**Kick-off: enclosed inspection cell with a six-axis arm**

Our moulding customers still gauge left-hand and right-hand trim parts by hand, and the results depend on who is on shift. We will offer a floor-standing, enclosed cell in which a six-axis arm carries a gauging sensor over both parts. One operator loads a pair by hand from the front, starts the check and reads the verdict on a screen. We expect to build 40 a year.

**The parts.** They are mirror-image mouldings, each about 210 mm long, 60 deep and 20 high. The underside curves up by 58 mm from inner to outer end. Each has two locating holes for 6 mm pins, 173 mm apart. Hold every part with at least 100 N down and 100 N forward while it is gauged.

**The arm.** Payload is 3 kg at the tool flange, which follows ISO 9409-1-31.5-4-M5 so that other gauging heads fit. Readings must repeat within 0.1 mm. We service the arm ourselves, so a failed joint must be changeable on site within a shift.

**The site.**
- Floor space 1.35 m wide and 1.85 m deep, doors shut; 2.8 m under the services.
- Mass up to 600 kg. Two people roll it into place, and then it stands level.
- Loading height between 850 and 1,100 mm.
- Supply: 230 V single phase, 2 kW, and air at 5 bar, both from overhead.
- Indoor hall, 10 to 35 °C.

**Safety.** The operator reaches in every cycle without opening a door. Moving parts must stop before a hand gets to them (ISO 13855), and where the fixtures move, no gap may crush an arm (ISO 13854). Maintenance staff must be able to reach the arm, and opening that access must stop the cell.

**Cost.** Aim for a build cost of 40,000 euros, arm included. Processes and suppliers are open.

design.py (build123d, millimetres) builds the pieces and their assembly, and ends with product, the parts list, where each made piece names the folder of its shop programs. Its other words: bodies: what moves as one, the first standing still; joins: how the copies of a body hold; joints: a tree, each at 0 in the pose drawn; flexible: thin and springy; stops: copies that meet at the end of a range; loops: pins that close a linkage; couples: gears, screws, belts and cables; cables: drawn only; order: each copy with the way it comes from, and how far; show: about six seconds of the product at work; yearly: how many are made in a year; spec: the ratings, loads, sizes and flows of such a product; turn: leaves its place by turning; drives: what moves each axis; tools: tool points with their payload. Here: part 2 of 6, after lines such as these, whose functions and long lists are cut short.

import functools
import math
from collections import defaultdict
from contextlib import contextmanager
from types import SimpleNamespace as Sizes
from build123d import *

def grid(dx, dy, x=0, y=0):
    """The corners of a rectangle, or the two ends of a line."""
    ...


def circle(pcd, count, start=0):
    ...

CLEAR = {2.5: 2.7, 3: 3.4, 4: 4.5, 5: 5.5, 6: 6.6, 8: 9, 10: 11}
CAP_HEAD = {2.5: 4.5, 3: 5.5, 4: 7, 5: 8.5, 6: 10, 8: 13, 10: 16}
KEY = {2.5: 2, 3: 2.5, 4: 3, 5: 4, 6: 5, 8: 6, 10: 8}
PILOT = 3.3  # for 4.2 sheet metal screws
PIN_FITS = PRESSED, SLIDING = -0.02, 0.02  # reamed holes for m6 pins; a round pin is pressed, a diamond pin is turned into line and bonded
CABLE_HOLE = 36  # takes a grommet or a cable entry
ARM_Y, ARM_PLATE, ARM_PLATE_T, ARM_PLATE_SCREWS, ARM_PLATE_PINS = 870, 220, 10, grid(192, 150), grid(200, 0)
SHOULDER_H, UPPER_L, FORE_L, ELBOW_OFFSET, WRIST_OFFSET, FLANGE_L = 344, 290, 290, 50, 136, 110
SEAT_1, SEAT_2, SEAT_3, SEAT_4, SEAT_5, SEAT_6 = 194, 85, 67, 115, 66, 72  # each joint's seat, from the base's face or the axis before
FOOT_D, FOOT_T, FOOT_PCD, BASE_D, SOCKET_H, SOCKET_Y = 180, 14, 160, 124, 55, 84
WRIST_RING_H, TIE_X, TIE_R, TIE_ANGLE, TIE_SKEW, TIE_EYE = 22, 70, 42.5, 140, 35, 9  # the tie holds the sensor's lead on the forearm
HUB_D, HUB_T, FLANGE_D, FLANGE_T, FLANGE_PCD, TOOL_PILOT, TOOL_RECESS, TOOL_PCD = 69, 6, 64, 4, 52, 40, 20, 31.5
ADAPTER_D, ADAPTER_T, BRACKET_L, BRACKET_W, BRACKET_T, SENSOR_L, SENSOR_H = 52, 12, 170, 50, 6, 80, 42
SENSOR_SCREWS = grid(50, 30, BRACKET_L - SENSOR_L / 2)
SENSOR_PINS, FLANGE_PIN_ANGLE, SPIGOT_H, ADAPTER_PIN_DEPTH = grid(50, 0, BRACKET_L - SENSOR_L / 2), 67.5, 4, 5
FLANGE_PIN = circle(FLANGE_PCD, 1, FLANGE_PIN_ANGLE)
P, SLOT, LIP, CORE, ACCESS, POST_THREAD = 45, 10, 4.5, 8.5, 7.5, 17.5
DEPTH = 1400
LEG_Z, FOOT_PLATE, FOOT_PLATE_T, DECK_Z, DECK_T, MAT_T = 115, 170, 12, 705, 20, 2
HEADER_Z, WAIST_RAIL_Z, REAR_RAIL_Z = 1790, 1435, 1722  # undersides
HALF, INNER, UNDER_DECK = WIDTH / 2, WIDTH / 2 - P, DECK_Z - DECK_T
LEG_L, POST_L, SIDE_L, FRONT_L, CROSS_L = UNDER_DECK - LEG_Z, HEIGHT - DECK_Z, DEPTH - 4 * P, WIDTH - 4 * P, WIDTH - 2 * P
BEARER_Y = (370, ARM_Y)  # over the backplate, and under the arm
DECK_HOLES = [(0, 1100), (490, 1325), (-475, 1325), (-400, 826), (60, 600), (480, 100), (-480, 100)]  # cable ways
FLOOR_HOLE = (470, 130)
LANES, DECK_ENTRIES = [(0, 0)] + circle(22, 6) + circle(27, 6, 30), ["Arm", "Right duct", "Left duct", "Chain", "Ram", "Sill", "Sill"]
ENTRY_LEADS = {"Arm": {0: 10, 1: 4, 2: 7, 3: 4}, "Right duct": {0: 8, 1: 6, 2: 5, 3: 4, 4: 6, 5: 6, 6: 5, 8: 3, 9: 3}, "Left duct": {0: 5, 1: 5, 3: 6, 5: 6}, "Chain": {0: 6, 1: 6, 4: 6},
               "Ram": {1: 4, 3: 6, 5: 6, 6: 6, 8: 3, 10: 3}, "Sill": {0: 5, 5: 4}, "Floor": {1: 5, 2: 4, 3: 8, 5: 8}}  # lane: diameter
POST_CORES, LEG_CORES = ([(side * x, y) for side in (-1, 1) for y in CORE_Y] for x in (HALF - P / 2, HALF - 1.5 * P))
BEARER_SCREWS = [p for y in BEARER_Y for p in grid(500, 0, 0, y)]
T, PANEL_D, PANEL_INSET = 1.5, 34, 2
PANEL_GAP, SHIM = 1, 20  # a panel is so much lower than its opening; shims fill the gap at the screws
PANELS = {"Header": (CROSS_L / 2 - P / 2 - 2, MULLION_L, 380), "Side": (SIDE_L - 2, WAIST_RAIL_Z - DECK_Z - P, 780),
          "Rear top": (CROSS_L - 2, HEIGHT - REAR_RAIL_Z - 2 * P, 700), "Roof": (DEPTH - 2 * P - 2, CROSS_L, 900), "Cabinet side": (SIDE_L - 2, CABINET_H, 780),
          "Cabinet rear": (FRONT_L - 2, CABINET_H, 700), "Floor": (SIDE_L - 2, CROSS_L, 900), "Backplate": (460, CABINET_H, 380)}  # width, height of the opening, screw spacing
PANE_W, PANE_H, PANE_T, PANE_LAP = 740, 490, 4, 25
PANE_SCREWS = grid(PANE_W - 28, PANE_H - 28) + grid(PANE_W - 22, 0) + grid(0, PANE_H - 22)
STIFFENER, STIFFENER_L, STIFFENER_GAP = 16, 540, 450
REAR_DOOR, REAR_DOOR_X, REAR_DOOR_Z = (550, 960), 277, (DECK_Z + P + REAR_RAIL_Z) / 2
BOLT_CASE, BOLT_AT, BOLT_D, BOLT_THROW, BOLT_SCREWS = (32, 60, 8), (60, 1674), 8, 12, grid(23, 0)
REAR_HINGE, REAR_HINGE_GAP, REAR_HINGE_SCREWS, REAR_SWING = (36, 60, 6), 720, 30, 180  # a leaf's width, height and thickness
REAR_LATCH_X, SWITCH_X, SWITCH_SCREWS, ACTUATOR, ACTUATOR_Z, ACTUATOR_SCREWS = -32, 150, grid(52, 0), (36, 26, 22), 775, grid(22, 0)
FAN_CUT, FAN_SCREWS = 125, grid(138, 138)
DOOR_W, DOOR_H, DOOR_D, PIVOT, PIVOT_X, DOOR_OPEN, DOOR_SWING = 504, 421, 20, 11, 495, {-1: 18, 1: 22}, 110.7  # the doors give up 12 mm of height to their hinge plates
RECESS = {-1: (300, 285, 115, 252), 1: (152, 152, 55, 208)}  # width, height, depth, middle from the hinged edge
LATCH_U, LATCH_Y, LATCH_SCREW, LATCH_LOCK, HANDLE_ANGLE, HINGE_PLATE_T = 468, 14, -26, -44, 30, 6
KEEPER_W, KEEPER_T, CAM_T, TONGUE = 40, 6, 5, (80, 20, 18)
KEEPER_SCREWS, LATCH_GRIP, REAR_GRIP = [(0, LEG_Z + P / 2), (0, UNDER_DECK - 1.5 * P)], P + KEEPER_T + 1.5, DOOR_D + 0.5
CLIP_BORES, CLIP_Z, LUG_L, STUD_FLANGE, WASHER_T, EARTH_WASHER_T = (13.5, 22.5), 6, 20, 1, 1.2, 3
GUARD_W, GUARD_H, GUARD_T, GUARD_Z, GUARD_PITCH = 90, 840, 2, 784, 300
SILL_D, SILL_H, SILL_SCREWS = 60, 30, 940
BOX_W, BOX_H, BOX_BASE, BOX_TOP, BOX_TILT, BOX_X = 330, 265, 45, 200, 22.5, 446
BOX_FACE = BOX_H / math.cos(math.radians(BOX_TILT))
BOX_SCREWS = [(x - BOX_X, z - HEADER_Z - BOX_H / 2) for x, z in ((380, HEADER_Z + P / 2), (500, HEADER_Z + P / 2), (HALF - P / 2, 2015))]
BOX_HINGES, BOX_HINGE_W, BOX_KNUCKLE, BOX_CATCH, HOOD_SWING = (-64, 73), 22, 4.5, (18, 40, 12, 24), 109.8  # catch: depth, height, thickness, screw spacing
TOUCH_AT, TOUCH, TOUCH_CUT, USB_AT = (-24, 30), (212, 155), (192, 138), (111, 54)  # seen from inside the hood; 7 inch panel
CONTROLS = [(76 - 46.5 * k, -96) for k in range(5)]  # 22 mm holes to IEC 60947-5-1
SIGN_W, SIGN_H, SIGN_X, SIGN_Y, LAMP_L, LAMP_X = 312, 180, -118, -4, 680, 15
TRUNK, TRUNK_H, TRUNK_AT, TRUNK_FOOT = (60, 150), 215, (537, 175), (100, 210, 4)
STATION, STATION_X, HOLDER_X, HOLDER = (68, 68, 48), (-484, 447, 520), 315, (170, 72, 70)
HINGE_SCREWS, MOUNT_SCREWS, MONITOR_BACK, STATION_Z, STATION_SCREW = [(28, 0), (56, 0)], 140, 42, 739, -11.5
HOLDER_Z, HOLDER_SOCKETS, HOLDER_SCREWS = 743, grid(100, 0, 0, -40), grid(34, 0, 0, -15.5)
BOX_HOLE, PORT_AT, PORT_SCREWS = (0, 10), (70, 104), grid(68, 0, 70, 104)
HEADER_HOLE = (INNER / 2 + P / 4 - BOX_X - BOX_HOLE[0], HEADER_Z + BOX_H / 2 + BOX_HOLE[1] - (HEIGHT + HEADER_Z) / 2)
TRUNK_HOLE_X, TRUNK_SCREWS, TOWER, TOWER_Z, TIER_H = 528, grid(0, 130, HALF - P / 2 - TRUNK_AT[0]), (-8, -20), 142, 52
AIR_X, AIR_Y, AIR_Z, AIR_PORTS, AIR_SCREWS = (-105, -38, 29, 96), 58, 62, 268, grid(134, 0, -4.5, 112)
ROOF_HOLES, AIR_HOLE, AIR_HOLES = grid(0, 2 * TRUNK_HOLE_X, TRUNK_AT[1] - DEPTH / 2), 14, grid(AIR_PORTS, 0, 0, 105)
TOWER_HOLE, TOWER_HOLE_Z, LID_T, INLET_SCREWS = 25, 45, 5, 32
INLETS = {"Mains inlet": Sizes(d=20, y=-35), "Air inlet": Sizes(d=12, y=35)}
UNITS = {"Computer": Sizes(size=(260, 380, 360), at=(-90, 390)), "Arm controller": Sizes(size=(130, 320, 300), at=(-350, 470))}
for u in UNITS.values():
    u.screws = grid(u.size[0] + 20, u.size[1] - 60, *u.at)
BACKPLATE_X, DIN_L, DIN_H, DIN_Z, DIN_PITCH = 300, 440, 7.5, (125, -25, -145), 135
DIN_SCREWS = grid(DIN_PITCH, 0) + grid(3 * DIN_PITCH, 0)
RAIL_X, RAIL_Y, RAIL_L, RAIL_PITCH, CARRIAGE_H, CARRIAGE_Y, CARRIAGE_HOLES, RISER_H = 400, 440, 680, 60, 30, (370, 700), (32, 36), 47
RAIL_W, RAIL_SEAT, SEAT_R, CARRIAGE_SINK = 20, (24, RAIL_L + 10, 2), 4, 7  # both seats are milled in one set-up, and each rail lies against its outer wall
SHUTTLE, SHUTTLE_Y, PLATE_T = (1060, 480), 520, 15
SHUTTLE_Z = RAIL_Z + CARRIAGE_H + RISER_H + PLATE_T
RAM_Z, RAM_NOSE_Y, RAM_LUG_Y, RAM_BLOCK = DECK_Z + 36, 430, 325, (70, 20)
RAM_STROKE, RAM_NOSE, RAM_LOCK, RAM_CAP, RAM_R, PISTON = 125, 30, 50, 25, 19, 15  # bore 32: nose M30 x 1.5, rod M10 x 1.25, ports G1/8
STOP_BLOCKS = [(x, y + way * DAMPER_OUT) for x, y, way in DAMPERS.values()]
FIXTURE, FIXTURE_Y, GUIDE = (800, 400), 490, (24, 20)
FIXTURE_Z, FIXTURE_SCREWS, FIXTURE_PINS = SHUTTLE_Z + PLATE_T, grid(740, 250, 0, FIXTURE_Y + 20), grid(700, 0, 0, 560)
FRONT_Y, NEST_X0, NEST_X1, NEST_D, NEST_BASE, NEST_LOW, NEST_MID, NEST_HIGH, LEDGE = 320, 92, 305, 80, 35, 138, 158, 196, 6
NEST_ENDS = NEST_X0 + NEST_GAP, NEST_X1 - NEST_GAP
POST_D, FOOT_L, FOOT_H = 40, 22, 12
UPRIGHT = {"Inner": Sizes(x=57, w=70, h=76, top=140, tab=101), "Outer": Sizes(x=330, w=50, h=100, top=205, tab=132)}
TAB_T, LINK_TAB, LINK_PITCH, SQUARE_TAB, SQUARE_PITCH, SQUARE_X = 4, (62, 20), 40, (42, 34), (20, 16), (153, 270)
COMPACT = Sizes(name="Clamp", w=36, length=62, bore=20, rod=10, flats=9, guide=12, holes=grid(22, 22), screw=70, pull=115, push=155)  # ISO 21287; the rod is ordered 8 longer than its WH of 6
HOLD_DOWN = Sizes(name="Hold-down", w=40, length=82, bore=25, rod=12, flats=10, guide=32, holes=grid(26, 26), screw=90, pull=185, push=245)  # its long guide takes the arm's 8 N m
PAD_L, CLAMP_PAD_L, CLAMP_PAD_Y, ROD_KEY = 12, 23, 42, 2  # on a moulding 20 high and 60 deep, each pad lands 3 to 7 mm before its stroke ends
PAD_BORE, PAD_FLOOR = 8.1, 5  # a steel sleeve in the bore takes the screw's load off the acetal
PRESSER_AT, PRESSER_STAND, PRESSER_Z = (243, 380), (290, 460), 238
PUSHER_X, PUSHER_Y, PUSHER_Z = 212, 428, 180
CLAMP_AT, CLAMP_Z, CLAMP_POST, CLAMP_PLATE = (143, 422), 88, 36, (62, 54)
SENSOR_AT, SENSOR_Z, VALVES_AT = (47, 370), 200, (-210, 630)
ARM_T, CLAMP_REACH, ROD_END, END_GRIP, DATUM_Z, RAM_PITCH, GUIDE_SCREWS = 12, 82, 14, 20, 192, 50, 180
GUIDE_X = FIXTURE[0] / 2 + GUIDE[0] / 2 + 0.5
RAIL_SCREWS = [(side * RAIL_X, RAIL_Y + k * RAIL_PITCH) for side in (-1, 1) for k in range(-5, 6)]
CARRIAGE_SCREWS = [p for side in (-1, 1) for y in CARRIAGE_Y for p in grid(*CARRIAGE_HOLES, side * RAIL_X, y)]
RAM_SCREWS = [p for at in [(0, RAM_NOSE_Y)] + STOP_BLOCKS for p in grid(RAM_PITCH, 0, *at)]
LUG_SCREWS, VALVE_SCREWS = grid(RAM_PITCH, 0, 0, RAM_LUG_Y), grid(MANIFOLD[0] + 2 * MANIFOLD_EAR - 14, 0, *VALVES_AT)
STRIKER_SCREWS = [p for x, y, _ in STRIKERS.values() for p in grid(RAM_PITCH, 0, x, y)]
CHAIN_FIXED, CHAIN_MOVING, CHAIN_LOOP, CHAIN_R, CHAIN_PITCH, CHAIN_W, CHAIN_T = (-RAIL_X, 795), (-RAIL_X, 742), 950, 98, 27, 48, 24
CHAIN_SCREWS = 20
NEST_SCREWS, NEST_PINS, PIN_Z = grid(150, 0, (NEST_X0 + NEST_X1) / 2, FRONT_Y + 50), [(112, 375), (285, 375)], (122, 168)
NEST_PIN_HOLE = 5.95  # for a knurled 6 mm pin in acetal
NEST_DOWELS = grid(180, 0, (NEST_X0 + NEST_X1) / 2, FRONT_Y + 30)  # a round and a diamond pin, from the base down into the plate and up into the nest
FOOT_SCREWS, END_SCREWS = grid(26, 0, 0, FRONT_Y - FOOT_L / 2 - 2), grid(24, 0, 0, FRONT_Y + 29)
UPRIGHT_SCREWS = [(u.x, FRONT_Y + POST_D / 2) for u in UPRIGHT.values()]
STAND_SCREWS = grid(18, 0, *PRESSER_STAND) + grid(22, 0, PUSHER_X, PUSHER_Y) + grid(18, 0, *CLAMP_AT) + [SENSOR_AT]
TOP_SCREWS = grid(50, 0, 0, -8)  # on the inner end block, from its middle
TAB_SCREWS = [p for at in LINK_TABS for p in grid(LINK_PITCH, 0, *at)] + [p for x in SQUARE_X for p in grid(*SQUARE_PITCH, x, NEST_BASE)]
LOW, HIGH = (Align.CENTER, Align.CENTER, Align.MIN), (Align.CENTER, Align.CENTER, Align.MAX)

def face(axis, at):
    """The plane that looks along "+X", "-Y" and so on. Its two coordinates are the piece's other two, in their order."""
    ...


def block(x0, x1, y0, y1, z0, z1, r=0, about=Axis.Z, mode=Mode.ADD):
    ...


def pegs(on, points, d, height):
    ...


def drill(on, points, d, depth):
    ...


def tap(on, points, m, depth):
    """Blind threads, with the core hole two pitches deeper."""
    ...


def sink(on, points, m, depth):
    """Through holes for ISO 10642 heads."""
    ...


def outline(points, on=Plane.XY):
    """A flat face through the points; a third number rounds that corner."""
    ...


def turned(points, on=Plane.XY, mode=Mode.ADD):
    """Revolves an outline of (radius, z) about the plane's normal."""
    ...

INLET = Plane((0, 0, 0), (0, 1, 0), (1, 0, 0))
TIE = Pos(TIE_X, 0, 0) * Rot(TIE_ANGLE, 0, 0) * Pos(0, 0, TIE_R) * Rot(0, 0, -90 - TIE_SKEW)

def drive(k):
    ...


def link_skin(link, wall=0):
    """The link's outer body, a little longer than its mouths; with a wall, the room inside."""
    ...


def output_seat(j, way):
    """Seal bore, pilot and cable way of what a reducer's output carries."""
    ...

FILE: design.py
def make_tie_mount():
    """Its sole follows the forearm; the lead runs through the eye along X."""
    with BuildPart() as mount:
        block(-10, 10, -10, 10, -4, 2, r=2)
        block(-2.5, 2.5, -4, 4, 0, TIE_EYE)
        pegs(face("+X", -2.5), [(0, TIE_EYE)], 11, 5)
        drill(face("+X", 3), [(0, TIE_EYE)], 7.4, 6)
        add(Pos(0, 0, 0.03) * TIE.inverse() * link_skin("Forearm"), mode=Mode.SUBTRACT)
    return mount.part


def make_base_socket():
    with BuildPart() as socket:
        block(-16, 16, -16, 16, 0, 3, r=4)
        turned([(4, -20), (10.5, -20), (10.5, 14), (4, 14)])
        drill(Plane.XY.offset(3), grid(24, 24), CLEAR[3], 3)
    return socket.part


def make_base_plug():
    with BuildPart() as plug:
        turned([(10.5, 6), (13, 6), (13, 24), (11, 26), (11, 46), (8, 56), (5, 56), (5, 14), (10.5, 14)])
    return plug.part


def make_arm_plate():
    with BuildPart() as plate:
        block(-ARM_PLATE / 2, ARM_PLATE / 2, -ARM_PLATE / 2 + 15, ARM_PLATE / 2 - 15, 0, ARM_PLATE_T, r=8)
        top = Plane.XY.offset(ARM_PLATE_T)
        drill(top, circle(FOOT_PCD, 4, 45), 8, ARM_PLATE_T)
        for pin, fit in zip(circle(FOOT_PCD, 2), PIN_FITS):
            drill(top, [pin], 6 + fit, ARM_PLATE_T)
        drill(top, ARM_PLATE_SCREWS, CLEAR[8], ARM_PLATE_T)
        drill(top, ARM_PLATE_PINS, 6 + SLIDING, ARM_PLATE_T)
    return plate.part


# ======== Tool ========
def make_output_hub():
    j = drive(6)
    top = j.z_out + HUB_T
    with BuildPart() as hub:
        turned([(0, j.z_mouth), (HUB_D / 2, j.z_mouth), (HUB_D / 2, top - 1), (HUB_D / 2 - 1, top), (12.01, top), (12.01, top - 2), (0, top - 2)], INLET)
        output_seat(j, j.shaft)
        drill(INLET.offset(top), circle(j.opcd, j.n), 6, 3.2)
        drill(INLET.offset(top), circle(j.opcd, j.n), CLEAR[j.om], HUB_T)
        drill(INLET.offset(top), circle(FLANGE_PCD, 4, 22.5), 3, top - j.z_out + 2.4)
        drill(INLET.offset(top), FLANGE_PIN, 3 + SLIDING, top - j.z_out + 2.4)
    return hub.part


def make_tool_flange():
    """ISO 9409-1-31.5-4-M5: pilot 40 h8, recess 20 H7, pin hole 5 H7."""
    top = FLANGE_L - SEAT_6 - drive(6).z_out - HUB_T
    with BuildPart() as flange:
        turned([(4, -1.8), (11.7, -1.8), (11.99, -1.5), (11.99, 0), (FLANGE_D / 2, 0), (FLANGE_D / 2, FLANGE_T - 0.5), (FLANGE_D / 2 - 0.5, FLANGE_T), (TOOL_PILOT / 2 - 0.01, FLANGE_T),
                (TOOL_PILOT / 2 - 0.01, top - 0.5), (TOOL_PILOT / 2 - 0.5, top), (TOOL_RECESS / 2 + 0.41, top), (TOOL_RECESS / 2 + 0.01, top - 0.4), (TOOL_RECESS / 2 + 0.01, top - 6), (4, top - 6)])
        sink(Plane.XY.offset(FLANGE_T), circle(FLANGE_PCD, 4, 22.5), 3, FLANGE_T)
        drill(Plane.XY.offset(top), circle(TOOL_PCD, 4, 45) + circle(TOOL_PCD, 1), 5, top)
        drill(Plane.XY.offset(FLANGE_T), FLANGE_PIN, 3 + SLIDING, FLANGE_T)
    return flange.part


def make_tool_adapter():
    """A spigot and a diamond pin each way carry the flange's recess and pin on to the bracket."""
    r, spigot, top = ADAPTER_D / 2, TOOL_RECESS / 2 - 0.01, ADAPTER_T + SPIGOT_H
    with BuildPart() as adapter:
        turned([(4, -SPIGOT_H), (spigot - 0.5, -SPIGOT_H), (spigot, 0.5 - SPIGOT_H), (spigot, 0), (r - 1, 0), (r, 1), (r, ADAPTER_T - 1), (r - 1, ADAPTER_T),
                (spigot, ADAPTER_T), (spigot, top - 0.5), (spigot - 0.5, top), (4, top)])
        drill(Plane.XY.offset(ADAPTER_T), circle(TOOL_PCD, 4, 45), CLEAR[5], ADAPTER_T)
        drill(Plane.XY.offset(ADAPTER_T), circle(TOOL_PCD, 1), 5 + SLIDING, ADAPTER_T)
    return adapter.part


def make_tool_bracket():
    with BuildPart() as bracket:
        with BuildSketch():
            with Locations((BRACKET_L / 2, 0)):
                RectangleRounded(BRACKET_L, BRACKET_W, 4)
            Circle(ADAPTER_D / 2 + 10)
        extrude(amount=BRACKET_T)
        top = Plane.XY.offset(BRACKET_T)
        drill(top, circle(TOOL_PCD, 4, 45), CLEAR[5], BRACKET_T)
        drill(top, SENSOR_SCREWS, CLEAR[4], BRACKET_T)
        drill(top, [(0, 0)], TOOL_RECESS + SLIDING, BRACKET_T)
        drill(top, circle(TOOL_PCD, 1), 5 + SLIDING, BRACKET_T)
        for pin, fit in zip(SENSOR_PINS, PIN_FITS):
            drill(top, [pin], 3 + fit, BRACKET_T)
    return bracket.part


def make_sensor_cap():
    with BuildPart() as cap:
        block(BRACKET_L - SENSOR_L, BRACKET_L, -BRACKET_W / 2, BRACKET_W / 2, 0, TAB_T, r=4)
        drill(Plane.XY.offset(TAB_T), SENSOR_SCREWS, CLEAR[4], TAB_T)
    return cap.part


def make_sensor():
    with BuildPart() as sensor:
        block(BRACKET_L - SENSOR_L, BRACKET_L - 4, -23, 23, 0, SENSOR_H, r=4, about=Axis.X)
        pegs(face("-X", BRACKET_L - SENSOR_L), [(0, 18)], 12, 14)
        drill(face("-Z", 0), SENSOR_SCREWS, 4, 8)
        drill(face("-Z", 0), SENSOR_PINS, 3 + SLIDING, 8)
    return sensor.part


def make_sensor_window():
    with BuildPart() as window:
        block(BRACKET_L - 4, BRACKET_L + 4, -22, 22, 2, SENSOR_H - 2, r=4, about=Axis.X)
        drill(face("+X", BRACKET_L + 4), [(0, SENSOR_H / 2)], 24, 3)
    return window.part


# ======== Frame ========
def profile_section(nx, ny):
    """45 series, slot 10."""
    h = P / 2
    side = [(SLOT / 2, h + 1), (SLOT / 2, h - LIP), (11, h - LIP), (11, 13), (7, 9)]
    slot = outline(side + [(-x, y) for x, y in reversed(side)])
    with BuildSketch() as section:
        RectangleRounded(nx * P, ny * P, 3)
        for x, y in grid((nx - 1) * P, (ny - 1) * P):
            with Locations((x, y)):
                Circle(CORE / 2, mode=Mode.SUBTRACT)
                for angle, outward in ((0, y >= 0), (90, x <= 0), (180, y <= 0), (270, x >= 0)):
                    if outward:
                        add(slot, rotation=angle, mode=Mode.SUBTRACT)
        with Locations(*grid(nx * P - 11, ny * P - 11)):
            RectangleRounded(6.5, 6.5, 1, mode=Mode.SUBTRACT)
        if nx > 1:
            RectangleRounded(18, ny * P - 5, 2, mode=Mode.SUBTRACT)
        if ny > 1:
            RectangleRounded(nx * P - 5, 18, 2, mode=Mode.SUBTRACT)
    return section.sketch


def make_profile(nx, ny, length, along_x=(), along_y=(), tapped=(0, 1), thread=20):
    """A length of profile along Z. Key holes cross it at (y, z) and (x, z); the cores are tapped M10."""
    with BuildPart() as bar:
        extrude(profile_section(nx, ny), length)
        for end in tapped:
            drill(face("+Z", length) if end else face("-Z", 0), grid((nx - 1) * P, (ny - 1) * P), 10, thread)
        if along_x:
            drill(face("+X", nx * P / 2), along_x, ACCESS, nx * P)
        if along_y:
            drill(face("+Y", ny * P / 2), along_y, ACCESS, ny * P)
    return bar.part


def make_lower_post():
    keys = [(-P / 2, z) for z in (P / 2, LEG_L - 1.5 * P, LEG_L - P / 2)]
    return make_profile(2, 2, LEG_L, keys, keys, thread=POST_THREAD)


def make_upper_post(rail_z, tower=False):
    """The cores are left plain at the top, for the caps' pegs, but for the one that takes the signal tower's screw."""
    heights = lambda middle: (P / 2, middle + P / 2 - DECK_Z, POST_L - P / 2)
    with BuildPart() as post:
        add(make_profile(1, 2, POST_L, [(-P / 2, z) for z in heights(rail_z)], [(0, z) for z in heights(WAIST_RAIL_Z)], tapped=[0], thread=POST_THREAD))
        if tower:
            drill(face("+Z", POST_L), [(0, P / 2)], 10, POST_THREAD)
    return post.part


def make_deck_side_rail():
    return make_profile(1, 2, SIDE_L, [(y, at - 2 * P) for y in (-P / 2, P / 2) for at in BEARER_Y])


def make_sill_rail():
    """The start stations' leads pass through it."""
    return make_profile(1, 1, CROSS_L, [(0, x + INNER) for x in STATION_X[:2]])


def make_header_rail():
    return make_profile(1, 1, CROSS_L, along_y=[(0, CROSS_L / 2)])


def make_slot_strip(length):
    """Snaps into the slot, flush with the face at y = 0."""
    side = [(4.9, 0), (4.9, -LIP - 0.1), (5.4, -LIP - 0.1), (4.6, -7), (3.8, -7), (3.8, -1.2)]
    with BuildPart() as strip:
        extrude(outline(side + [(-x, y) for x, y in reversed(side)]), length, dir=(0, 0, 1))
    return strip.part


def make_foot_plate():
    far = FOOT_PLATE - P
    with BuildPart() as plate:
        extrude(outline([(-P, -P, 4), (far, -P, 4), (far, 0, 4), (0, far, 4), (-P, far, 4)]), FOOT_PLATE_T)
        sink(face("-Z", 0), grid(P, P), 10, FOOT_PLATE_T)
        drill(face("-Z", 0), [(0, 0)], 12, FOOT_PLATE_T)
    return plate.part


def make_deck():
    with BuildPart() as deck:
        block(-HALF, HALF, 0, DEPTH, 0, DECK_T, r=3)
        top = Plane.XY.offset(DECK_T)
        sink(top, LEG_CORES, 10, DECK_T)
        sink(face("-Z", 0), POST_CORES, 10, DECK_T)
        sink(top, BEARER_SCREWS, 8, DECK_T)
        drill(top, DECK_HOLES, CABLE_HOLE, DECK_T)
        drill(top, [(x, y + ARM_Y) for x, y in ARM_PLATE_SCREWS], 8, DECK_T)
        drill(top, RAIL_SCREWS + grid(CHAIN_SCREWS, 0, *CHAIN_FIXED), 5, DECK_T)
        drill(top, RAM_SCREWS, 6, DECK_T)
        for (x, y), fit in zip(ARM_PLATE_PINS, PIN_FITS):
            drill(top, [(x, y + ARM_Y)], 6 + fit, DECK_T)
        with BuildSketch(top):
            with Locations(*grid(2 * RAIL_X + RAIL_W - RAIL_SEAT[0], 0, 0, RAIL_Y)):
                RectangleRounded(*RAIL_SEAT[:2], SEAT_R)
        extrude(amount=-RAIL_SEAT[2], mode=Mode.SUBTRACT)
    return deck.part


def make_mat():
    with BuildPart() as mat:
        with BuildSketch():
            with Locations((0, DEPTH / 2)):
                Rectangle(CROSS_L - 2, DEPTH - 2 * P - 2)
            for at, size in (((-RAIL_X, RAIL_Y), (24, RAIL_L + 4)), ((RAIL_X, RAIL_Y), (24, RAIL_L + 4)), ((0, ARM_Y), (ARM_PLATE + 4, ARM_PLATE - 26)),
                             *((at, (RAM_BLOCK[0] + 4, RAM_BLOCK[1] + 4)) for at in [(0, RAM_NOSE_Y)] + STOP_BLOCKS), ((CHAIN_FIXED[0], CHAIN_FIXED[1] - 4), (CHAIN_W + 4, 30))):
                with Locations(at):
                    RectangleRounded(*size, 1, mode=Mode.SUBTRACT)
        extrude(amount=MAT_T)
        drill(Plane.XY.offset(MAT_T), DECK_HOLES, CABLE_HOLE, MAT_T)
    return mat.part


# ======== Sheet metal: the flat lies on z = 0, flanges rise, and the inner radius is one thickness ========
def flange(a, b, t, leg, angle=90):
    """Folds up the edge from a to b, which has the flat on its left. leg: its straight length, or an outline along and up from a."""
    a, b = Vector(*a), Vector(*b)
    along, up = (b - a).normalized(), Vector(0, 0, t)
    hinge, out = Axis(a + up * 2, -along), along.cross(Vector(0, 0, 1))
    add(Solid.revolve(Face(Wire.make_polygon([a, b, b + up, a + up])), angle, hinge))
    points = leg if isinstance(leg, list) else [(0, 0), ((b - a).length, 0), ((b - a).length, leg), (0, leg)]
    add(Solid.extrude(Face(Wire.make_polygon([a + along * u + out * v for u, v in points])), up).rotate(hinge, angle))


def tray(w, h, depth, t=T, sides=range(4), gap=0):
    """sides: 0 at -y, 1 at +x, 2 at +y, 3 at -x. gap: side 2 stands so far in."""
    y0, x1, y1, x0 = (sign * (size / 2 - 2 * t * (k in sides)) for k, (sign, size) in enumerate(((-1, h), (1, w), (1, h - 2 * gap), (-1, w))))
    block(x0, x1, y0, y1, 0, t)
    corners = [(x0, y0), (x1, y0), (x1, y1), (x0, y1)]
    for k in sides:
        flange(corners[k], corners[(k + 1) % 4], t, depth - 2 * t)


def window(w, h, r, at=(0, 0), t=T):
    block(at[0] - w / 2, at[0] + w / 2, at[1] - h / 2, at[1] + h / 2, 0, t, r=r, mode=Mode.SUBTRACT)


def make_panel(kind, holes=(), pilots=(), cut=None):
    w, h, pitch = PANELS[kind]
    with BuildPart() as panel:
        tray(w, h, PANEL_D, gap=PANEL_GAP)
        drill(face("+Y", h / 2), grid(pitch, 0, 0, P / 2 - PANEL_INSET), CLEAR[5], h)
        if kind == "Side":
            drill(face("+X", w / 2), [(0, P / 2 - PANEL_INSET)], CLEAR[5], w)
        for at, d in holes:
            drill(Plane.XY.offset(T), [at], d, T)
        if pilots:
            drill(Plane.XY.offset(T), pilots, PILOT, T)
        if cut:
            window(*cut)
    return panel.part


def make_header_panel():
    return make_panel("Header", holes=[(HEADER_HOLE, CABLE_HOLE + 8)])


def make_blank_header_panel():
    return make_panel("Header")


def make_side_panel():
    return make_panel("Side", holes=[(at, CLEAR[4]) for at in PANE_SCREWS], cut=(PANE_W - 2 * PANE_LAP, PANE_H - 2 * PANE_LAP, 20))


def make_roof_panel():
    return make_panel("Roof", holes=[(at, CABLE_HOLE) for at in ROOF_HOLES])


def make_cabinet_side_panel():
    return make_panel("Cabinet side", pilots=FAN_SCREWS, cut=(FAN_CUT, FAN_CUT, 3))


def make_floor_panel():
    """Shuts the cabinet from rail to rail, round the legs and the door keeper. X runs from the front to the back"""
    w, h, pitch = PANELS["Floor"]
    end, wide, notch, top = DEPTH / 2 - P - PANEL_GAP - 2 * T, FRONT_L / 2 - PANEL_GAP, KEEPER_W / 2 + PANEL_GAP, Plane.XY.offset(T)
    with BuildPart() as floor:
        tray(w, h, PANEL_D, sides=[0, 2], gap=PANEL_GAP)
        block(-end, end, -wide, wide, 0, T)
        block(-end, P + KEEPER_T + PANEL_GAP - DEPTH / 2, -notch, notch, 0, T, mode=Mode.SUBTRACT)
        for a, b in (((end, -wide), (end, wide)), ((-end, wide), (-end, notch)), ((-end, -notch), (-end, -wide))):
            flange(a, b, T, PANEL_D - 2 * T)
        drill(face("+Y", h / 2), grid(pitch, 0, 0, P / 2), CLEAR[5], h)
        drill(top, grid(0, PANELS["Backplate"][2], BEARER_Y[0] - DEPTH / 2, BACKPLATE_X), CLEAR[5], T)
        drill(top, [(FLOOR_HOLE[1] - DEPTH / 2, FLOOR_HOLE[0])], CABLE_HOLE, T)
        drill(top, [(y - DEPTH / 2, x) for unit in UNITS.values() for x, y in unit.screws], PILOT, T)
    return floor.part


def make_backplate():
    return make_panel("Backplate", holes=[((x, z), CLEAR[5]) for z in DIN_Z for x, _ in DIN_SCREWS])


def make_din_rail():
    """Top-hat rail TH 35-7.5 to IEC 60715"""
    side = [(13.5, 0), (13.5, 6.5), (17.5, 6.5), (17.5, 7.5), (12.5, 7.5), (12.5, 1)]
    with BuildPart() as rail:
        extrude(outline(side + [(-x, y) for x, y in reversed(side)], Plane.YZ), DIN_L / 2, both=True)
        drill(Plane.XY.offset(1), DIN_SCREWS, 6.2, 1)
    return rail.part


def make_stiffener(length=STIFFENER_L, leg=STIFFENER):
    with BuildPart() as angle:
        tray(length, leg, leg, sides=[2])
    return angle.part


def make_pane():
    with BuildPart() as pane:
        block(-PANE_W / 2, PANE_W / 2, -PANE_H / 2, PANE_H / 2, 0, PANE_T, r=20)
        drill(Plane.XY.offset(PANE_T), PANE_SCREWS, 5.5, PANE_T)
    return pane.part


def door_x(side, u):
    return -side * (DOOR_W / 2 - u)


def make_door(side):
    """side: -1 the left door, 1 the right one."""
    w, h, _, u = RECESS[side]
    with BuildPart() as door:
        tray(DOOR_W, DOOR_H, DOOR_D)
        window(w - 2 * T, h - 2 * T, 1, (door_x(side, u), 0))
        drill(face("+Y", DOOR_H / 2), [(door_x(side, PIVOT), PIVOT)], 6.3, DOOR_H)
        if side > 0:
            drill(Plane.XY.offset(T), [(door_x(side, LATCH_U), LATCH_Y)], 18.5, T)
            drill(Plane.XY.offset(T), [(door_x(side, LATCH_U), LATCH_Y + LATCH_SCREW)], PILOT, T)
    return door.part


def make_recess(side):
    w, h, depth, _ = RECESS[side]
    with BuildPart() as box:
        tray(w, h, depth)
        if side < 0:
            drill(Plane.XY.offset(T), AIR_SCREWS, PILOT, T)
            drill(Plane.XY.offset(T), AIR_HOLES, AIR_HOLE, T)
        else:
            drill(Plane.XY.offset(T), [(0, 0)], 22.5, T)
    return box.part


def make_rear_door(side):
    """side: -1 the left leaf, with the latch; 1 the right one, with the spring bolt."""
    (w, h), inside = REAR_DOOR, Plane.XY.offset(T)
    spot = lambda x, z: (x - side * REAR_DOOR_X, z - REAR_DOOR_Z)
    with BuildPart() as door:
        tray(w, h, DOOR_D)
        drill(inside, [p for at in grid(0, REAR_HINGE_GAP, side * (INNER - P / 2 - REAR_DOOR_X)) for p in grid(0, REAR_HINGE_SCREWS, *at)], CLEAR[5], T)
        if side < 0:
            x, y = spot(REAR_LATCH_X, REAR_DOOR_Z)
            drill(inside, [(x, y)], 18.5, T)
            drill(inside, [(x, y + LATCH_SCREW)], PILOT, T)
        else:
            x, y = spot(*BOLT_AT)
            block(x - 6, x + 6, h / 2 - 2 * T, h / 2, DOOR_D - 3, DOOR_D, mode=Mode.SUBTRACT)  # lets the bolt past the flange
            drill(inside, [(x + u, y + v) for u, v in BOLT_SCREWS], CLEAR[4], T)
        x, y = spot(side * SWITCH_X, ACTUATOR_Z)
        drill(inside, [(x + u, y + v) for u, v in ACTUATOR_SCREWS], CLEAR[4], T)
    return door.part


def make_hinge_plate():
    with BuildPart() as plate:
        block(-12, 68, -P / 2 + 2, P / 2 - 2, 0, HINGE_PLATE_T, r=3)
        top = Plane.XY.offset(HINGE_PLATE_T)
        drill(top, grid(0, P - 2 * PIVOT), 5, HINGE_PLATE_T)
        sink(top, HINGE_SCREWS, 5, HINGE_PLATE_T)
    return plate.part


def make_latch_cam():
    with BuildPart() as cam:
        block(-12, 12, -56, 12, 0, CAM_T, r=6)
        window(8.2, 8.2, 0, t=CAM_T)
    return cam.part


def make_keeper():
    """Stands behind the doors, from rail to rail; the latch's cam turns in behind it"""
    (_, low), (_, high) = KEEPER_SCREWS
    with BuildPart() as keeper:
        block(-KEEPER_W / 2, KEEPER_W / 2, low - 17, high + 17, 0, KEEPER_T, r=4)
        drill(Plane.XY.offset(KEEPER_T), KEEPER_SCREWS, CLEAR[6], KEEPER_T)
    return keeper.part


def make_door_tongue():
    """Reaches from the left door in behind the right one, so that the latch shuts both"""
    with BuildPart() as tongue:
        tray(*TONGUE, sides=[2])
    return tongue.part


def make_guard():
    with BuildPart() as guard:
        tray(GUARD_W, GUARD_H, 7 * GUARD_T, GUARD_T, sides=[3])
        fillet(guard.edges().filter_by(Axis.Z).group_by(Axis.X)[-1], 3)
        with BuildSketch():
            with Locations(*[(GUARD_W / 2 - 30, k * GUARD_PITCH) for k in (-1, 0, 1)]):
                SlotOverall(38, CLEAR[6])
        extrude(amount=GUARD_T, mode=Mode.SUBTRACT)
    return guard.part


def make_sill():
    """Rectangular tube along Z, its depth along X."""
    with BuildPart() as sill:
        with BuildSketch():
            RectangleRounded(SILL_D, SILL_H, 3)
            RectangleRounded(SILL_D - 4, SILL_H - 4, 1, mode=Mode.SUBTRACT)
        extrude(amount=CROSS_L - 2)
        screws = grid(0, SILL_SCREWS, (P - SILL_D) / 2, CROSS_L / 2 - 1)
        drill(face("+Y", SILL_H / 2), screws, 13, 3)
        drill(face("-Y", -SILL_H / 2), screws, CLEAR[5], 3)
    return sill.part


def make_box_base():
    with BuildPart() as base:
        tray(BOX_W, BOX_H, BOX_BASE)
        drill(Plane.XY.offset(T), BOX_SCREWS, CLEAR[5], T)
        drill(Plane.XY.offset(T), [BOX_HOLE], CABLE_HOLE, T)
        drill(face("-X", -BOX_W / 2), [(y + v, BOX_BASE - BOX_HINGE_W / 2) for y in BOX_HINGES for v in (-16, 16)], PILOT, T)
        drill(face("+X", BOX_W / 2), grid(BOX_CATCH[3], 0, 0, BOX_BASE - BOX_CATCH[0] / 2), CLEAR[4], T)
    return base.part

def in_hood(up, out):
    """The place on the hood's side that lies so far above the box's middle and out from the frame."""
    a = math.radians(BOX_TILT)
    back = BOX_TOP - BOX_H / 2 * math.tan(a) - out
    return up * math.cos(a) - back * math.sin(a), up * math.sin(a) + back * math.cos(a)


def make_box_hood():
    setback = lambda angle: 2 * T * math.tan(math.radians(angle / 2))
    x, y0, y1 = BOX_W / 2 - 2 * T, -BOX_FACE / 2 + setback(90 - BOX_TILT), BOX_FACE / 2 - setback(90 + BOX_TILT)
    rim, shallow = BOX_BASE + 0.5, BOX_TOP - BOX_H * math.tan(math.radians(BOX_TILT))
    cheek = [(y0, 2 * T), (y1, 2 * T), in_hood(BOX_H / 2 - 1, rim), in_hood(1 - BOX_H / 2, rim), (y0, 10)]
    with BuildPart() as hood:
        block(-x, x, y0, y1, 0, T)
        flange((-x, y0), (x, y0), T, shallow - rim - setback(90 - BOX_TILT), 90 - BOX_TILT)
        flange((x, y1), (-x, y1), T, BOX_TOP - rim - setback(90 + BOX_TILT), 90 + BOX_TILT)
        flange((x, y0), (x, y1), T, [(y - y0, z - 2 * T) for y, z in cheek])
        flange((-x, y1), (-x, y0), T, [(y1 - y, z - 2 * T) for y, z in cheek])
        window(*TOUCH_CUT, 1, TOUCH_AT)
        drill(Plane.XY.offset(T), CONTROLS + [USB_AT], 22.5, T)
        drill(face("+X", BOX_W / 2), [in_hood(y + v, BOX_BASE + BOX_HINGE_W / 2) for y in BOX_HINGES for v in (-16, 16)] + [in_hood(*p) for p in PORT_SCREWS], PILOT, T)
        drill(face("+X", BOX_W / 2), [in_hood(*PORT_AT)], 26, T)
        drill(face("-X", -BOX_W / 2), [in_hood(*p) for p in grid(BOX_CATCH[3], 0, 0, BOX_BASE + BOX_CATCH[0] / 2)], CLEAR[4], T)
    return hood.part


def make_sign():
    with BuildPart() as sign:
        tray(SIGN_W, SIGN_H, 38, 2, sides=[2])
        fillet(sign.edges().filter_by(Axis.Z).group_by(Axis.Y)[0], 8)
        drill(face("+Y", SIGN_H / 2), grid(SIGN_W - 80, 0, 0, P / 2 - SIGN_Y), CLEAR[5], 2)
    return sign.part


def make_trunking():
    with BuildPart() as trunk:
        with BuildSketch():
            RectangleRounded(*TRUNK, 4)
            RectangleRounded(TRUNK[0] - 4, TRUNK[1] - 4, 2, mode=Mode.SUBTRACT)
        extrude(amount=TRUNK_H)
        drill(face("-Y", -TRUNK[1] / 2), [(0, TOWER_HOLE_Z)], TOWER_HOLE, 3)
    return trunk.part


def make_trunking_lid():
    with BuildPart() as lid:
        block(-TRUNK[0] / 2, TRUNK[0] / 2, -TRUNK[1] / 2, TRUNK[1] / 2, 0, LID_T, r=4)
        for inlet in INLETS.values():
            drill(Plane.XY.offset(LID_T), [(0, inlet.y)], inlet.d + 1, LID_T)
            drill(Plane.XY.offset(LID_T), grid(INLET_SCREWS, 0, 0, inlet.y), 4, LID_T)
    return lid.part


def make_trunking_foot():
    """Open under the tube, so that a socket reaches the earth studs."""
    w, length, t = TRUNK_FOOT
    with BuildPart() as foot:
        block(HALF - TRUNK_AT[0] - w, HALF - TRUNK_AT[0], -length / 2 + 22, length / 2, 0, t, r=4)
        drill(Plane.XY.offset(t), TRUNK_SCREWS, CLEAR[5], t)
        window(TRUNK[0] - 8, TRUNK[1] - 10, 4, t=t)
    return foot.part


def make_holder():
    """Two sockets for the scanner's and the air gun's noses. Its back is y = 0, its top z = 0."""
    w, d, h = HOLDER
    with BuildPart() as holder:
        block(-w / 2, w / 2, -d, 0, -h, 0, r=5)
        drill(Plane.XY, HOLDER_SOCKETS, 37, 50)
        drill(face("-Y", -d), HOLDER_SCREWS, 11, d - 5.5)
        drill(face("-Y", -d), HOLDER_SCREWS, CLEAR[5], d)
    return holder.part


# ======== Shuttle and fixtures ========
def make_riser():
    with BuildPart() as riser:
        block(-22, 22, -25, 25, 0, RISER_H, r=3)
        drill(Plane.XY.offset(RISER_H), grid(*CARRIAGE_HOLES), CLEAR[5], RISER_H)
    return riser.part


def make_shuttle_plate():
    w, d = SHUTTLE
    with BuildPart() as plate:
        block(-w / 2, w / 2, SHUTTLE_Y - d / 2, SHUTTLE_Y + d / 2, 0, PLATE_T, r=6)
        top = Plane.XY.offset(PLATE_T)
        drill(top, CARRIAGE_SCREWS, CLEAR[5], PLATE_T)
        drill(top, CARRIAGE_SCREWS, 10, CARRIAGE_SINK)  # cap screws let each carriage find its place before it is tightened
        sink(top, LUG_SCREWS + STRIKER_SCREWS, 6, PLATE_T)
        drill(top, FIXTURE_SCREWS, 8, PLATE_T)
        for pin, fit in zip(FIXTURE_PINS, PIN_FITS):
            drill(top, [pin], 10 + fit, PLATE_T)
        drill(top, [(x, y) for x0 in (-GUIDE_X, GUIDE_X) for x, y in grid(0, GUIDE_SCREWS, x0, FIXTURE_Y)] + grid(CHAIN_SCREWS, 0, *CHAIN_MOVING), 5, PLATE_T)
    return plate.part


def make_ram_bracket(thread=RAM_NOSE):
    """Holds the ram by its nose, or a shock absorber"""
    w, t = RAM_BLOCK
    with BuildPart() as bracket:
        block(-w / 2, w / 2, -t / 2, t / 2, 0, RAM_Z - DECK_Z + 22, r=3, about=Axis.Y)
        drill(face("+Y", t / 2), [(0, RAM_Z - DECK_Z)], thread + 0.5, t)
        drill(face("+Z", RAM_Z - DECK_Z + 22), grid(RAM_PITCH, 0), CLEAR[6], RAM_Z - DECK_Z + 22)
    return bracket.part


def make_ram_lug(bored=True):
    """Hangs under the shuttle plate; without the bore it is the striker"""
    w, t = RAM_BLOCK
    drop = SHUTTLE_Z - PLATE_T - RAM_Z
    with BuildPart() as lug:
        block(-w / 2, w / 2, -t / 2, t / 2, -drop - 14, 0, r=3, about=Axis.Y)
        if bored:
            drill(face("+Y", t / 2), [(0, -drop)], CLEAR[10], t)
        tap(Plane.XY, grid(RAM_PITCH, 0), 6, 17)
    return lug.part


def make_guide():
    w, h = GUIDE
    with BuildPart() as guide:
        block(-w / 2, w / 2, -FIXTURE[1] / 2, FIXTURE[1] / 2, 0, h, r=4)
        sink(Plane.XY.offset(h), grid(0, GUIDE_SCREWS), 5, h)
    return guide.part


def both(points):
    return [(side * x, y) for side in (-1, 1) for x, y in points]


def make_fixture_plate():
    w, d = FIXTURE
    with BuildPart() as plate:
        block(-w / 2, w / 2, FIXTURE_Y - d / 2, FIXTURE_Y + d / 2, -PLATE_T, 0, r=6)
        sink(face("-Z", -PLATE_T), both(NEST_SCREWS + UPRIGHT_SCREWS + STAND_SCREWS), 6, PLATE_T)
        drill(Plane.XY, both([(u.x + x, y) for u in UPRIGHT.values() for x, y in FOOT_SCREWS]) + VALVE_SCREWS, 5, PLATE_T)
        drill(Plane.XY, FIXTURE_SCREWS, CLEAR[8], PLATE_T)
        drill(Plane.XY, FIXTURE_PINS, 10 + SLIDING, PLATE_T)
        drill(Plane.XY, both(NEST_DOWELS), 6 + SLIDING, PLATE_T)
    return plate.part


def make_nest(side):
    """The right-hand nest, or with side = -1 its mirror image."""
    x0, x1 = NEST_ENDS

    def crown(drop):
        with BuildSketch(Plane.XZ) as profile:
            with BuildLine():
                ThreePointArc((x0, NEST_LOW - drop), ((x0 + x1) / 2, NEST_MID - drop), (x1, NEST_HIGH - drop))
                Polyline((x1, NEST_HIGH - drop), (x1, NEST_BASE), (x0, NEST_BASE), (x0, NEST_LOW - drop))
            make_face()
        return Pos(0, FRONT_Y) * profile.sketch

    with BuildPart() as nest:
        extrude(crown(LEDGE), NEST_D, dir=(0, 1, 0))
        extrude(crown(0), 10, dir=(0, 1, 0))  # the lip that the part's edge lies against
        tap(face("-Y", FRONT_Y), [(x, z) for x, z in TAB_SCREWS if NEST_X0 < x < NEST_X1 and z > NEST_BASE], 5, 14)
        tap(face("-Z", NEST_BASE), NEST_SCREWS, 6, 22)
        for (x, y), z in zip(NEST_PINS, PIN_Z):
            turned([(0, -1.8), (NEST_PIN_HOLE / 2, 0), (NEST_PIN_HOLE / 2, NEST_HIGH), (0, NEST_HIGH)], Plane((x, y, z)), Mode.SUBTRACT)
        for x, y in NEST_DOWELS:
            turned([(0, 0), (3 + SLIDING / 2, 0), (3 + SLIDING / 2, 12), (0, 13.8)], Plane((x, y, NEST_BASE)), Mode.SUBTRACT)
        if side < 0:
            mirror(about=Plane.YZ, mode=Mode.REPLACE)
    return nest.part


def make_nest_base(side):
    with BuildPart() as base:
        block(*NEST_ENDS, FRONT_Y, FRONT_Y + NEST_D, 0, NEST_BASE)
        tap(face("-Y", FRONT_Y), [(x, z) for x, z in TAB_SCREWS if z < NEST_BASE], 5, 14)
        drill(face("+Z", NEST_BASE), NEST_SCREWS, CLEAR[6], NEST_BASE)
        for pin, fit in zip(NEST_DOWELS, PIN_FITS):
            drill(face("+Z", NEST_BASE), [pin], 6 + fit, NEST_BASE)
        if side < 0:
            mirror(about=Plane.YZ, mode=Mode.REPLACE)
    return base.part


def make_upright(kind):
    u = UPRIGHT[kind]
    side = [(FRONT_Y - FOOT_L, 0), (FRONT_Y + POST_D, 0), (FRONT_Y + POST_D, u.h), (FRONT_Y, u.h), (FRONT_Y, FOOT_H, 4), (FRONT_Y - FOOT_L, FOOT_H)]
    with BuildPart() as upright:
        extrude(outline(side, Plane.YZ), u.w / 2, both=True)
        drill(face("+Z", FOOT_H), FOOT_SCREWS, CLEAR[5], FOOT_H)
        tap(face("-Z", 0), [(0, FRONT_Y + POST_D / 2)], 6, 17)
        tap(face("+Z", u.h), END_SCREWS, 5, 14)
    return upright.part


def make_end_block(kind):
    """Tapped on both sides of its middle, so that it serves either hand."""
    u = UPRIGHT[kind]
    with BuildPart() as end:
        block(-u.w / 2, u.w / 2, FRONT_Y, FRONT_Y + POST_D, u.h, u.top)
        drill(face("+Z", u.top), END_SCREWS, CLEAR[5], u.top - u.h)
        drill(face("+Z", u.top), END_SCREWS, 10, u.top - u.h - END_GRIP)
        tap(face("-Y", FRONT_Y), grid(u.w - LINK_PITCH, 0, 0, u.tab) + [(0, DATUM_Z)] * (kind == "Outer"), 5, 14)
        if kind == "Inner":
            tap(Plane((0, FRONT_Y + POST_D / 2, u.top)), TOP_SCREWS, 5, 12)
    return end.part


def make_datum_plate():
    w = UPRIGHT["Outer"].w
    with BuildPart() as plate:
        extrude(outline([(-w / 2, -30, 2), (w / 2, -14, 2), (w / 2, 38, 2), (-w / 2, 8, 2)]), TAB_T)
        drill(Plane.XY.offset(TAB_T), [(0, 0)], CLEAR[5], TAB_T)
    return plate.part


def make_tab(size, holes, m=5):
    with BuildPart() as tab:
        block(-size[0] / 2, size[0] / 2, -size[1] / 2, size[1] / 2, 0, TAB_T, r=5)
        drill(Plane.XY.offset(TAB_T), holes, CLEAR[m], TAB_T)
    return tab.part


def make_stand(w, d, h, top=(), m=5, back=(), bore=None):
    """An upright bar, screwed from below; tapped at its top or its back."""
    with BuildPart() as stand:
        block(-w / 2, w / 2, -d / 2, d / 2, 0, h)
        tap(face("-Z", 0), grid(w / 2 * (w > 30), 0), 6, 17)
        if top:
            tap(face("+Z", h), top, m, 12)
        if back:
            drill(face("+Y", d / 2), back, m, d)
        if bore:
            drill(face("+Y", d / 2), [bore], 13, d)
    return stand.part


def make_presser_stand():
    return make_stand(36, 24, PRESSER_Z - ARM_T, top=grid(20, 0))


def make_pusher_stand():
    return make_stand(44, 12, PUSHER_Z + 22, m=4, back=[(x, PUSHER_Z + z) for x, z in COMPACT.holes], bore=(0, PUSHER_Z))


def make_clamp_stand():
    return make_stand(CLAMP_POST, CLAMP_POST, CLAMP_Z, top=HOLD_DOWN.holes, m=4)


def make_sensor_stand():
    return make_stand(16, 16, SENSOR_Z + 18, m=3, back=grid(0, 24, 0, SENSOR_Z))


def make_presser_arm():
    reach = (PRESSER_AT[0] - PRESSER_STAND[0], PRESSER_AT[1] - PRESSER_STAND[1])
    with BuildPart() as arm:
        extrude(outline([(20, 14, 3), (-20, 14, 3), (reach[0] - 20, reach[1] + 22, 3), (reach[0] - 20, reach[1] - 20, 3), (reach[0] + 22, reach[1] - 20, 3), (20, -16, 3)]), ARM_T)
        top = Plane.XY.offset(ARM_T)
        drill(top, grid(20, 0), CLEAR[5], ARM_T)
        drill(top, [reach], 13, ARM_T)
        drill(top, [(reach[0] + x, reach[1] + y) for x, y in COMPACT.holes], 4, ARM_T)
    return arm.part


def make_clamp_arm():
    with BuildPart() as arm:
        block(-15, 15, -CLAMP_REACH, 12, 0, ARM_T)
        block(-15, 15, -HOLD_DOWN.flats / 2 - 0.05, HOLD_DOWN.flats / 2 + 0.05, 0, ROD_KEY, mode=Mode.SUBTRACT)  # keys it to the rod's flats
        drill(Plane.XY.offset(ARM_T), [(0, 0)], CLEAR[6], ARM_T)
        drill(Plane.XY.offset(ARM_T), [(0, -CLAMP_PAD_Y)], 6, ARM_T)
        tap(face("-Y", -CLAMP_REACH), grid(16, 0, 0, ARM_T / 2), 4, 10)
    return arm.part


def make_pad(length):
    with BuildPart() as pad:
        turned([(PAD_BORE / 2, 0), (11, 0), (12, 1), (12, length - 1), (11, length), (5.5, length), (5.5, PAD_FLOOR), (PAD_BORE / 2, PAD_FLOOR)])
    return pad.part


# ======== Bought parts, modelled by their outsides ========
def hex_socket(z, af, depth):
    with BuildSketch(Plane.XY.offset(z)) as key:
        RegularPolygon(af / 2, 6, major_radius=False)
    extrude(key.sketch, -depth, mode=Mode.SUBTRACT)


def make_screw(standard, m, length):
    tip = [(0, -length), (0.4 * m, -length), (m / 2, 0.1 * m - length)]
    with BuildPart() as screw:
        if standard == "ISO4762":
            turned([*tip, (m / 2, 0), (CAP_HEAD[m] / 2, 0), (CAP_HEAD[m] / 2, 0.9 * m), (CAP_HEAD[m] / 2 - 0.1 * m, m), (0, m)])
            hex_socket(m, KEY[m], 0.55 * m)
        elif standard == "ISO7380":
            r = 0.95 * m if m < 6 else 0.875 * m
            turned([*tip, (m / 2, 0), (r, 0), (r, 0.08 * m), (0.72 * r, 0.4 * m), (0.42 * r, 0.55 * m), (0, 0.55 * m)])
            hex_socket(0.55 * m, 0.6 * m, 0.35 * m)
        elif standard == "ISO10642":
            turned([*tip, (m / 2, -0.62 * m), (1.12 * m, 0), (0, 0)])
            hex_socket(0, 0.6 * m, 0.35 * m)
        else:
            turned([(0, -length), (0.4, -length), (m / 2, 3.4 - length), (m / 2, 0), (4, 0), (4, 2), (2.6, 3.5), (0, 3.5)])
            block(-2, 2, -0.5, 0.5, 1.5, 4, mode=Mode.SUBTRACT)
            block(-0.5, 0.5, -2, 2, 1.5, 4, mode=Mode.SUBTRACT)
    return screw.part


def make_nut(m, af, height):
    with BuildPart() as nut:
        with BuildSketch():
            RegularPolygon(af / 2, 6, major_radius=False)
            Circle(m / 2, mode=Mode.SUBTRACT)
        extrude(amount=height)
    return nut.part


def make_flanged_nut(m, af, height):
    with BuildPart() as nut:
        add(make_nut(m, af, height))
        turned([(m / 2, 0), (1.5 * m, 0), (1.5 * m, 0.6), (m / 2, 1.6)])
    return nut.part


def make_earth_lug():
    """Ring terminal with teeth that bite through paint and anodising; its barrel points along +X."""
    with BuildPart() as lug:
        Cylinder(8, 1, align=LOW)
        block(0, LUG_L, -2, 2, 0, 1)
        pegs(face("+X", LUG_L - 10), [(0, 3)], 5, 10)
        Hole(2.65)
    return lug.part


def make_shim():
    """Slides in toward -Y, astride the screw"""
    with BuildPart() as shim:
        block(-SHIM / 2, SHIM / 2, -SHIM / 2, SHIM / 2, 0, PANEL_GAP, r=2)
        block(-CLEAR[5] / 2, CLEAR[5] / 2, -SHIM, CLEAR[5] / 2, 0, PANEL_GAP, r=2.5, mode=Mode.SUBTRACT)
    return shim.part


BOLT_OUT, BOLT_TIP = P / 2 - T, REAR_RAIL_Z + BOLT_THROW - 4 - BOLT_AT[1]  # the bolt shoots into the rail's slot


def make_bolt_case():
    """The slot for the knob ends the bolt's throw."""
    w, h, t = BOLT_CASE
    with BuildPart() as case:
        block(-w / 2, w / 2, -h / 2, h / 2, 0, t, r=3)
        block(-BOLT_D, BOLT_D, -h / 2, h / 2, t - 3, BOLT_OUT + 7, r=3, about=Axis.Y)
        drill(face("+Y", h / 2), [(0, BOLT_OUT)], BOLT_D + 0.2, h - 2)
        block(-2.1, 2.1, -BOLT_THROW - 2, 2, BOLT_OUT, BOLT_OUT + 7, mode=Mode.SUBTRACT)
        drill(face("-Z", 0), BOLT_SCREWS, 4, t)
    return case.part


def make_spring_bolt():
    with BuildPart() as bolt:
        turned([(0, -14), (BOLT_D / 2, -14), (BOLT_D / 2, BOLT_TIP - 2), (BOLT_D / 2 - 2, BOLT_TIP), (0, BOLT_TIP)], Plane((0, 0, BOLT_OUT), z_dir=(0, 1, 0)))
        turned([(0, 0), (2, 0), (2, 8), (6, 8), (6, 16, 2), (0, 16)], Plane.XY.offset(BOLT_OUT))
    return bolt.part


def make_rear_hinge(side):
    """side: 1 the leaf with the pin, on the post; -1 the leaf on the door. Wide open, one lies on the other"""
    w, h, t = REAR_HINGE
    with BuildPart() as leaf:
        block(t * side, w * side, -h / 2, h / 2, 0, t)
        for y in (k * h / 3 - h / 2 + 0.05 for k in range(side < 0, 3, 2)):
            pegs(face("+Y", y), [(0, t)], 2 * t - 1, h / 3 - 0.1)
            block(0, t * side, y, y + h / 3 - 0.1, 1, t)
        if side > 0:
            pegs(face("+Y", 1 - h / 2), [(0, t)], 5, h - 2)
        else:
            drill(face("+Y", h / 2), [(0, t)], 5.1, h)
        sink(Plane.XY.offset(t), grid(0, REAR_HINGE_SCREWS, side * P / 2), 5, t)
    return leaf.part


def make_door_switch():
    """Its foot lies under the door's edge"""
    w, h, t = ACTUATOR
    with BuildPart() as switch:
        block(-34, 34, -12, 18, 0, 4, r=3)
        block(-w / 2, w / 2, T + t + 2 - P / 2, 18, 0, ACTUATOR_Z + h / 2 - DECK_Z - P, r=2)
        sink(Plane.XY.offset(4), SWITCH_SCREWS, 5, 4)
    return switch.part


def make_switch_actuator():
    w, h, t = ACTUATOR
    with BuildPart() as actuator:
        block(-w / 2, w / 2, -h / 2, h / 2, 0, t, r=2)
        drill(face("-Z", 0), ACTUATOR_SCREWS, 4, 10)
    return actuator.part


def make_cable_entry(kind, t=DECK_T + MAT_T):
    """Opens along a slit, and closes round each lead. Its groove takes a plate that lies on z = 0"""
    r = CABLE_HOLE / 2
    with BuildPart() as entry:
        turned([(0, -4), (r - 0.5, -4), (r + 1.5, -1), (r + 1.5, 0), (r, 0), (r, t), (r + 3, t), (r + 3, t + 4, 2), (0, t + 4)])
        for lane, d in ENTRY_LEADS[kind].items():
            drill(Plane.XY.offset(t + 4), [LANES[lane]], d, t + 8)
    return entry.part


def make_cable_clip(d):
    """Grips two cables that run along Y."""
    with BuildPart() as clip:
        block(-6, 8, -6, 6, 0, 2)
        block(7, 29, -6, 6, 0, 2 * CLIP_Z, r=3, about=Axis.Y)
        drill(face("+Y", 6), [(x, CLIP_Z) for x in CLIP_BORES], d + 0.2, 12)
        drill(Plane.XY.offset(2), [(0, 0)], CLEAR[5], 2)
    return clip.part


def make_inlet(d):
    with BuildPart() as inlet:
        block(-INLET_SCREWS / 2 - 6, INLET_SCREWS / 2 + 6, -d / 2 - 3, d / 2 + 3, 0, 3, r=4)
        turned([(0, -20), (d / 2, -20), (d / 2, 18), (d / 2 - 2, 18), (d / 2 - 2, 6), (0, 6)])
        drill(Plane.XY.offset(3), grid(INLET_SCREWS, 0), CLEAR[4], 3)
    return inlet.part


def make_hammer_nut(m):
    """For slot 10. The slot runs along X; the shoulders bear on z = 0."""
    with BuildPart() as nut:
        extrude(outline([(-9.75, 0), (-9.75, -3.5), (-7.25, -6), (7.25, -6), (9.75, -3.5), (9.75, 0)], Plane.YZ), 4.9, both=True)
        Cylinder(4.85, 2.5, align=LOW)
        Hole(m / 2)
    return nut.part


def make_dowel(d, length, relieved=0):
    """relieved: the length of a diamond head, which locates along Y only."""
    with BuildPart() as pin:
        turned([(0, 0), (0.4 * d, 0), (d / 2, 0.1 * d), (d / 2, length - 0.1 * d), (0.4 * d, length), (0, length)])
        for x in (-d, d) if relieved else ():
            block(0.3 * x, x, -d, d, length - relieved, length, mode=Mode.SUBTRACT)
    return pin.part


def make_round(points):
    with BuildPart() as part:
        turned(points)
    return part.part


def make_slab(w, h, z0, z1, r=0, holes=(), d=0):
    with BuildPart() as slab:
        block(-w / 2, w / 2, -h / 2, h / 2, z0, z1, r=r)
        if holes:
            drill(Plane.XY.offset(z1), holes, d, z1 - z0)
    return slab.part


def make_pivot_screw():
    with BuildPart() as screw:
        turned([(0, -9), (2.5, -9), (2.5, -3.5), (3, -3.5), (3, 0), (5, 0), (5, 4), (0, 4)])
        hex_socket(4, 3, 2.5)
    return screw.part


def make_end_cap():
    """Each peg has three ribs, which are 0.1 tight in the post's core"""
    root, crest = CORE / 2 - 0.4, CORE / 2 + 0.05
    ribs = [p for z in (-1, -3.5, -6) for p in ((root, z), (crest, z), (crest, z - 1.5), (root, z - 2.2))]
    with BuildPart() as cap:
        block(-P / 2, P / 2, -P, P, 0, 4, r=3)
        for x, y in grid(0, P):
            turned([(0, 0), (root, 0), *ribs, (root, -9), (0, -9)], Plane((x, y, 0)))
    return cap.part


def make_castor_body():
    """Levelling castor; the mounting face is z = 0."""
    with BuildPart() as body:
        turned([(0, FOOT_PLATE_T), (6, FOOT_PLATE_T), (6, 0), (40, 0), (40, -8), (44, -16), (45, -52), (38, -76), (0, -76)])
        drill(face("+Z", -20), [(0, 0)], 66, 24)
        for angle in (35, -35, 145, 215):
            add(Solid.make_box(30, 26, 24, Plane((20, -13, -44))).rotate(Axis.Z, angle - 90), mode=Mode.SUBTRACT)
        block(-14, 14, 20, 50, -80, -48, mode=Mode.SUBTRACT)
    return body.part


def make_castor_wheel():
    with BuildPart() as wheel:
        pegs(face("+X", -14), [(46, -72)], 48, 28)
    return wheel.part


def make_fan():
    with BuildPart() as fan:
        block(-76, 76, -76, 76, -6, 0, r=5)
        block(-FAN_CUT / 2 + 1, FAN_CUT / 2 - 1, -FAN_CUT / 2 + 1, FAN_CUT / 2 - 1, 0, 55, r=4)
        drill(Plane.XY.offset(55), [(0, 0)], 114, 58)
        for k in range(-4, 5):
            block(-55, 55, 12 * k - 3.5, 12 * k + 3.5, -6, -2, mode=Mode.SUBTRACT)
        pegs(Plane.XY.offset(-3), [(0, 0)], 46, 50)
        drill(Plane.XY, FAN_SCREWS, CLEAR[4], 6)
    return fan.part


def make_unit(kind):
    """A cased unit on the cabinet's floor, with mounting ears and a vented front."""
    u = UNITS[kind]
    (w, d, h), (x, y) = u.size, u.at
    with BuildPart() as case:
        block(x - w / 2, x + w / 2, y - d / 2, y + d / 2, 0, h, r=4)
        block(x - w / 2 - 20, x + w / 2 + 20, y - d / 2, y + d / 2, 0, 2)
        drill(Plane.XY.offset(2), u.screws, CLEAR[4], 2)
        for k in range(1, 6):
            block(x - w / 3, x + w / 3, y - d / 2, y - d / 2 + 3, k * h / 6 - 3, k * h / 6 + 3, mode=Mode.SUBTRACT)
    return case.part


def make_din_device(w, h, d):
    """Clips on a 35 mm rail, whose top is z = 0."""
    with BuildPart() as device:
        side = [(h / 2, -5), (h / 2, 0.6 * d), (0.3 * h, 0.6 * d), (0.3 * h, d), (-0.3 * h, d), (-0.3 * h, 0.6 * d), (-h / 2, 0.6 * d), (-h / 2, -5)]
        extrude(outline(side, Plane.YZ), w / 2, both=True)
        block(-w, w, -17.5, 17.5, -1.1, 0, mode=Mode.SUBTRACT)
        extrude(outline([(-16.7, -1), (16.7, -1), (16.7, -3), (17.8, -5), (-17.8, -5), (-16.7, -3)], Plane.YZ), w, both=True, mode=Mode.SUBTRACT)  # the catches' barbs
        for y in (-0.4 * h, 0.4 * h):
            drill(Plane.XY.offset(0.6 * d), [((k + 0.5) * 9 - w // 9 * 4.5, y) for k in range(int(w // 9))], 5, 4)
    return device.part
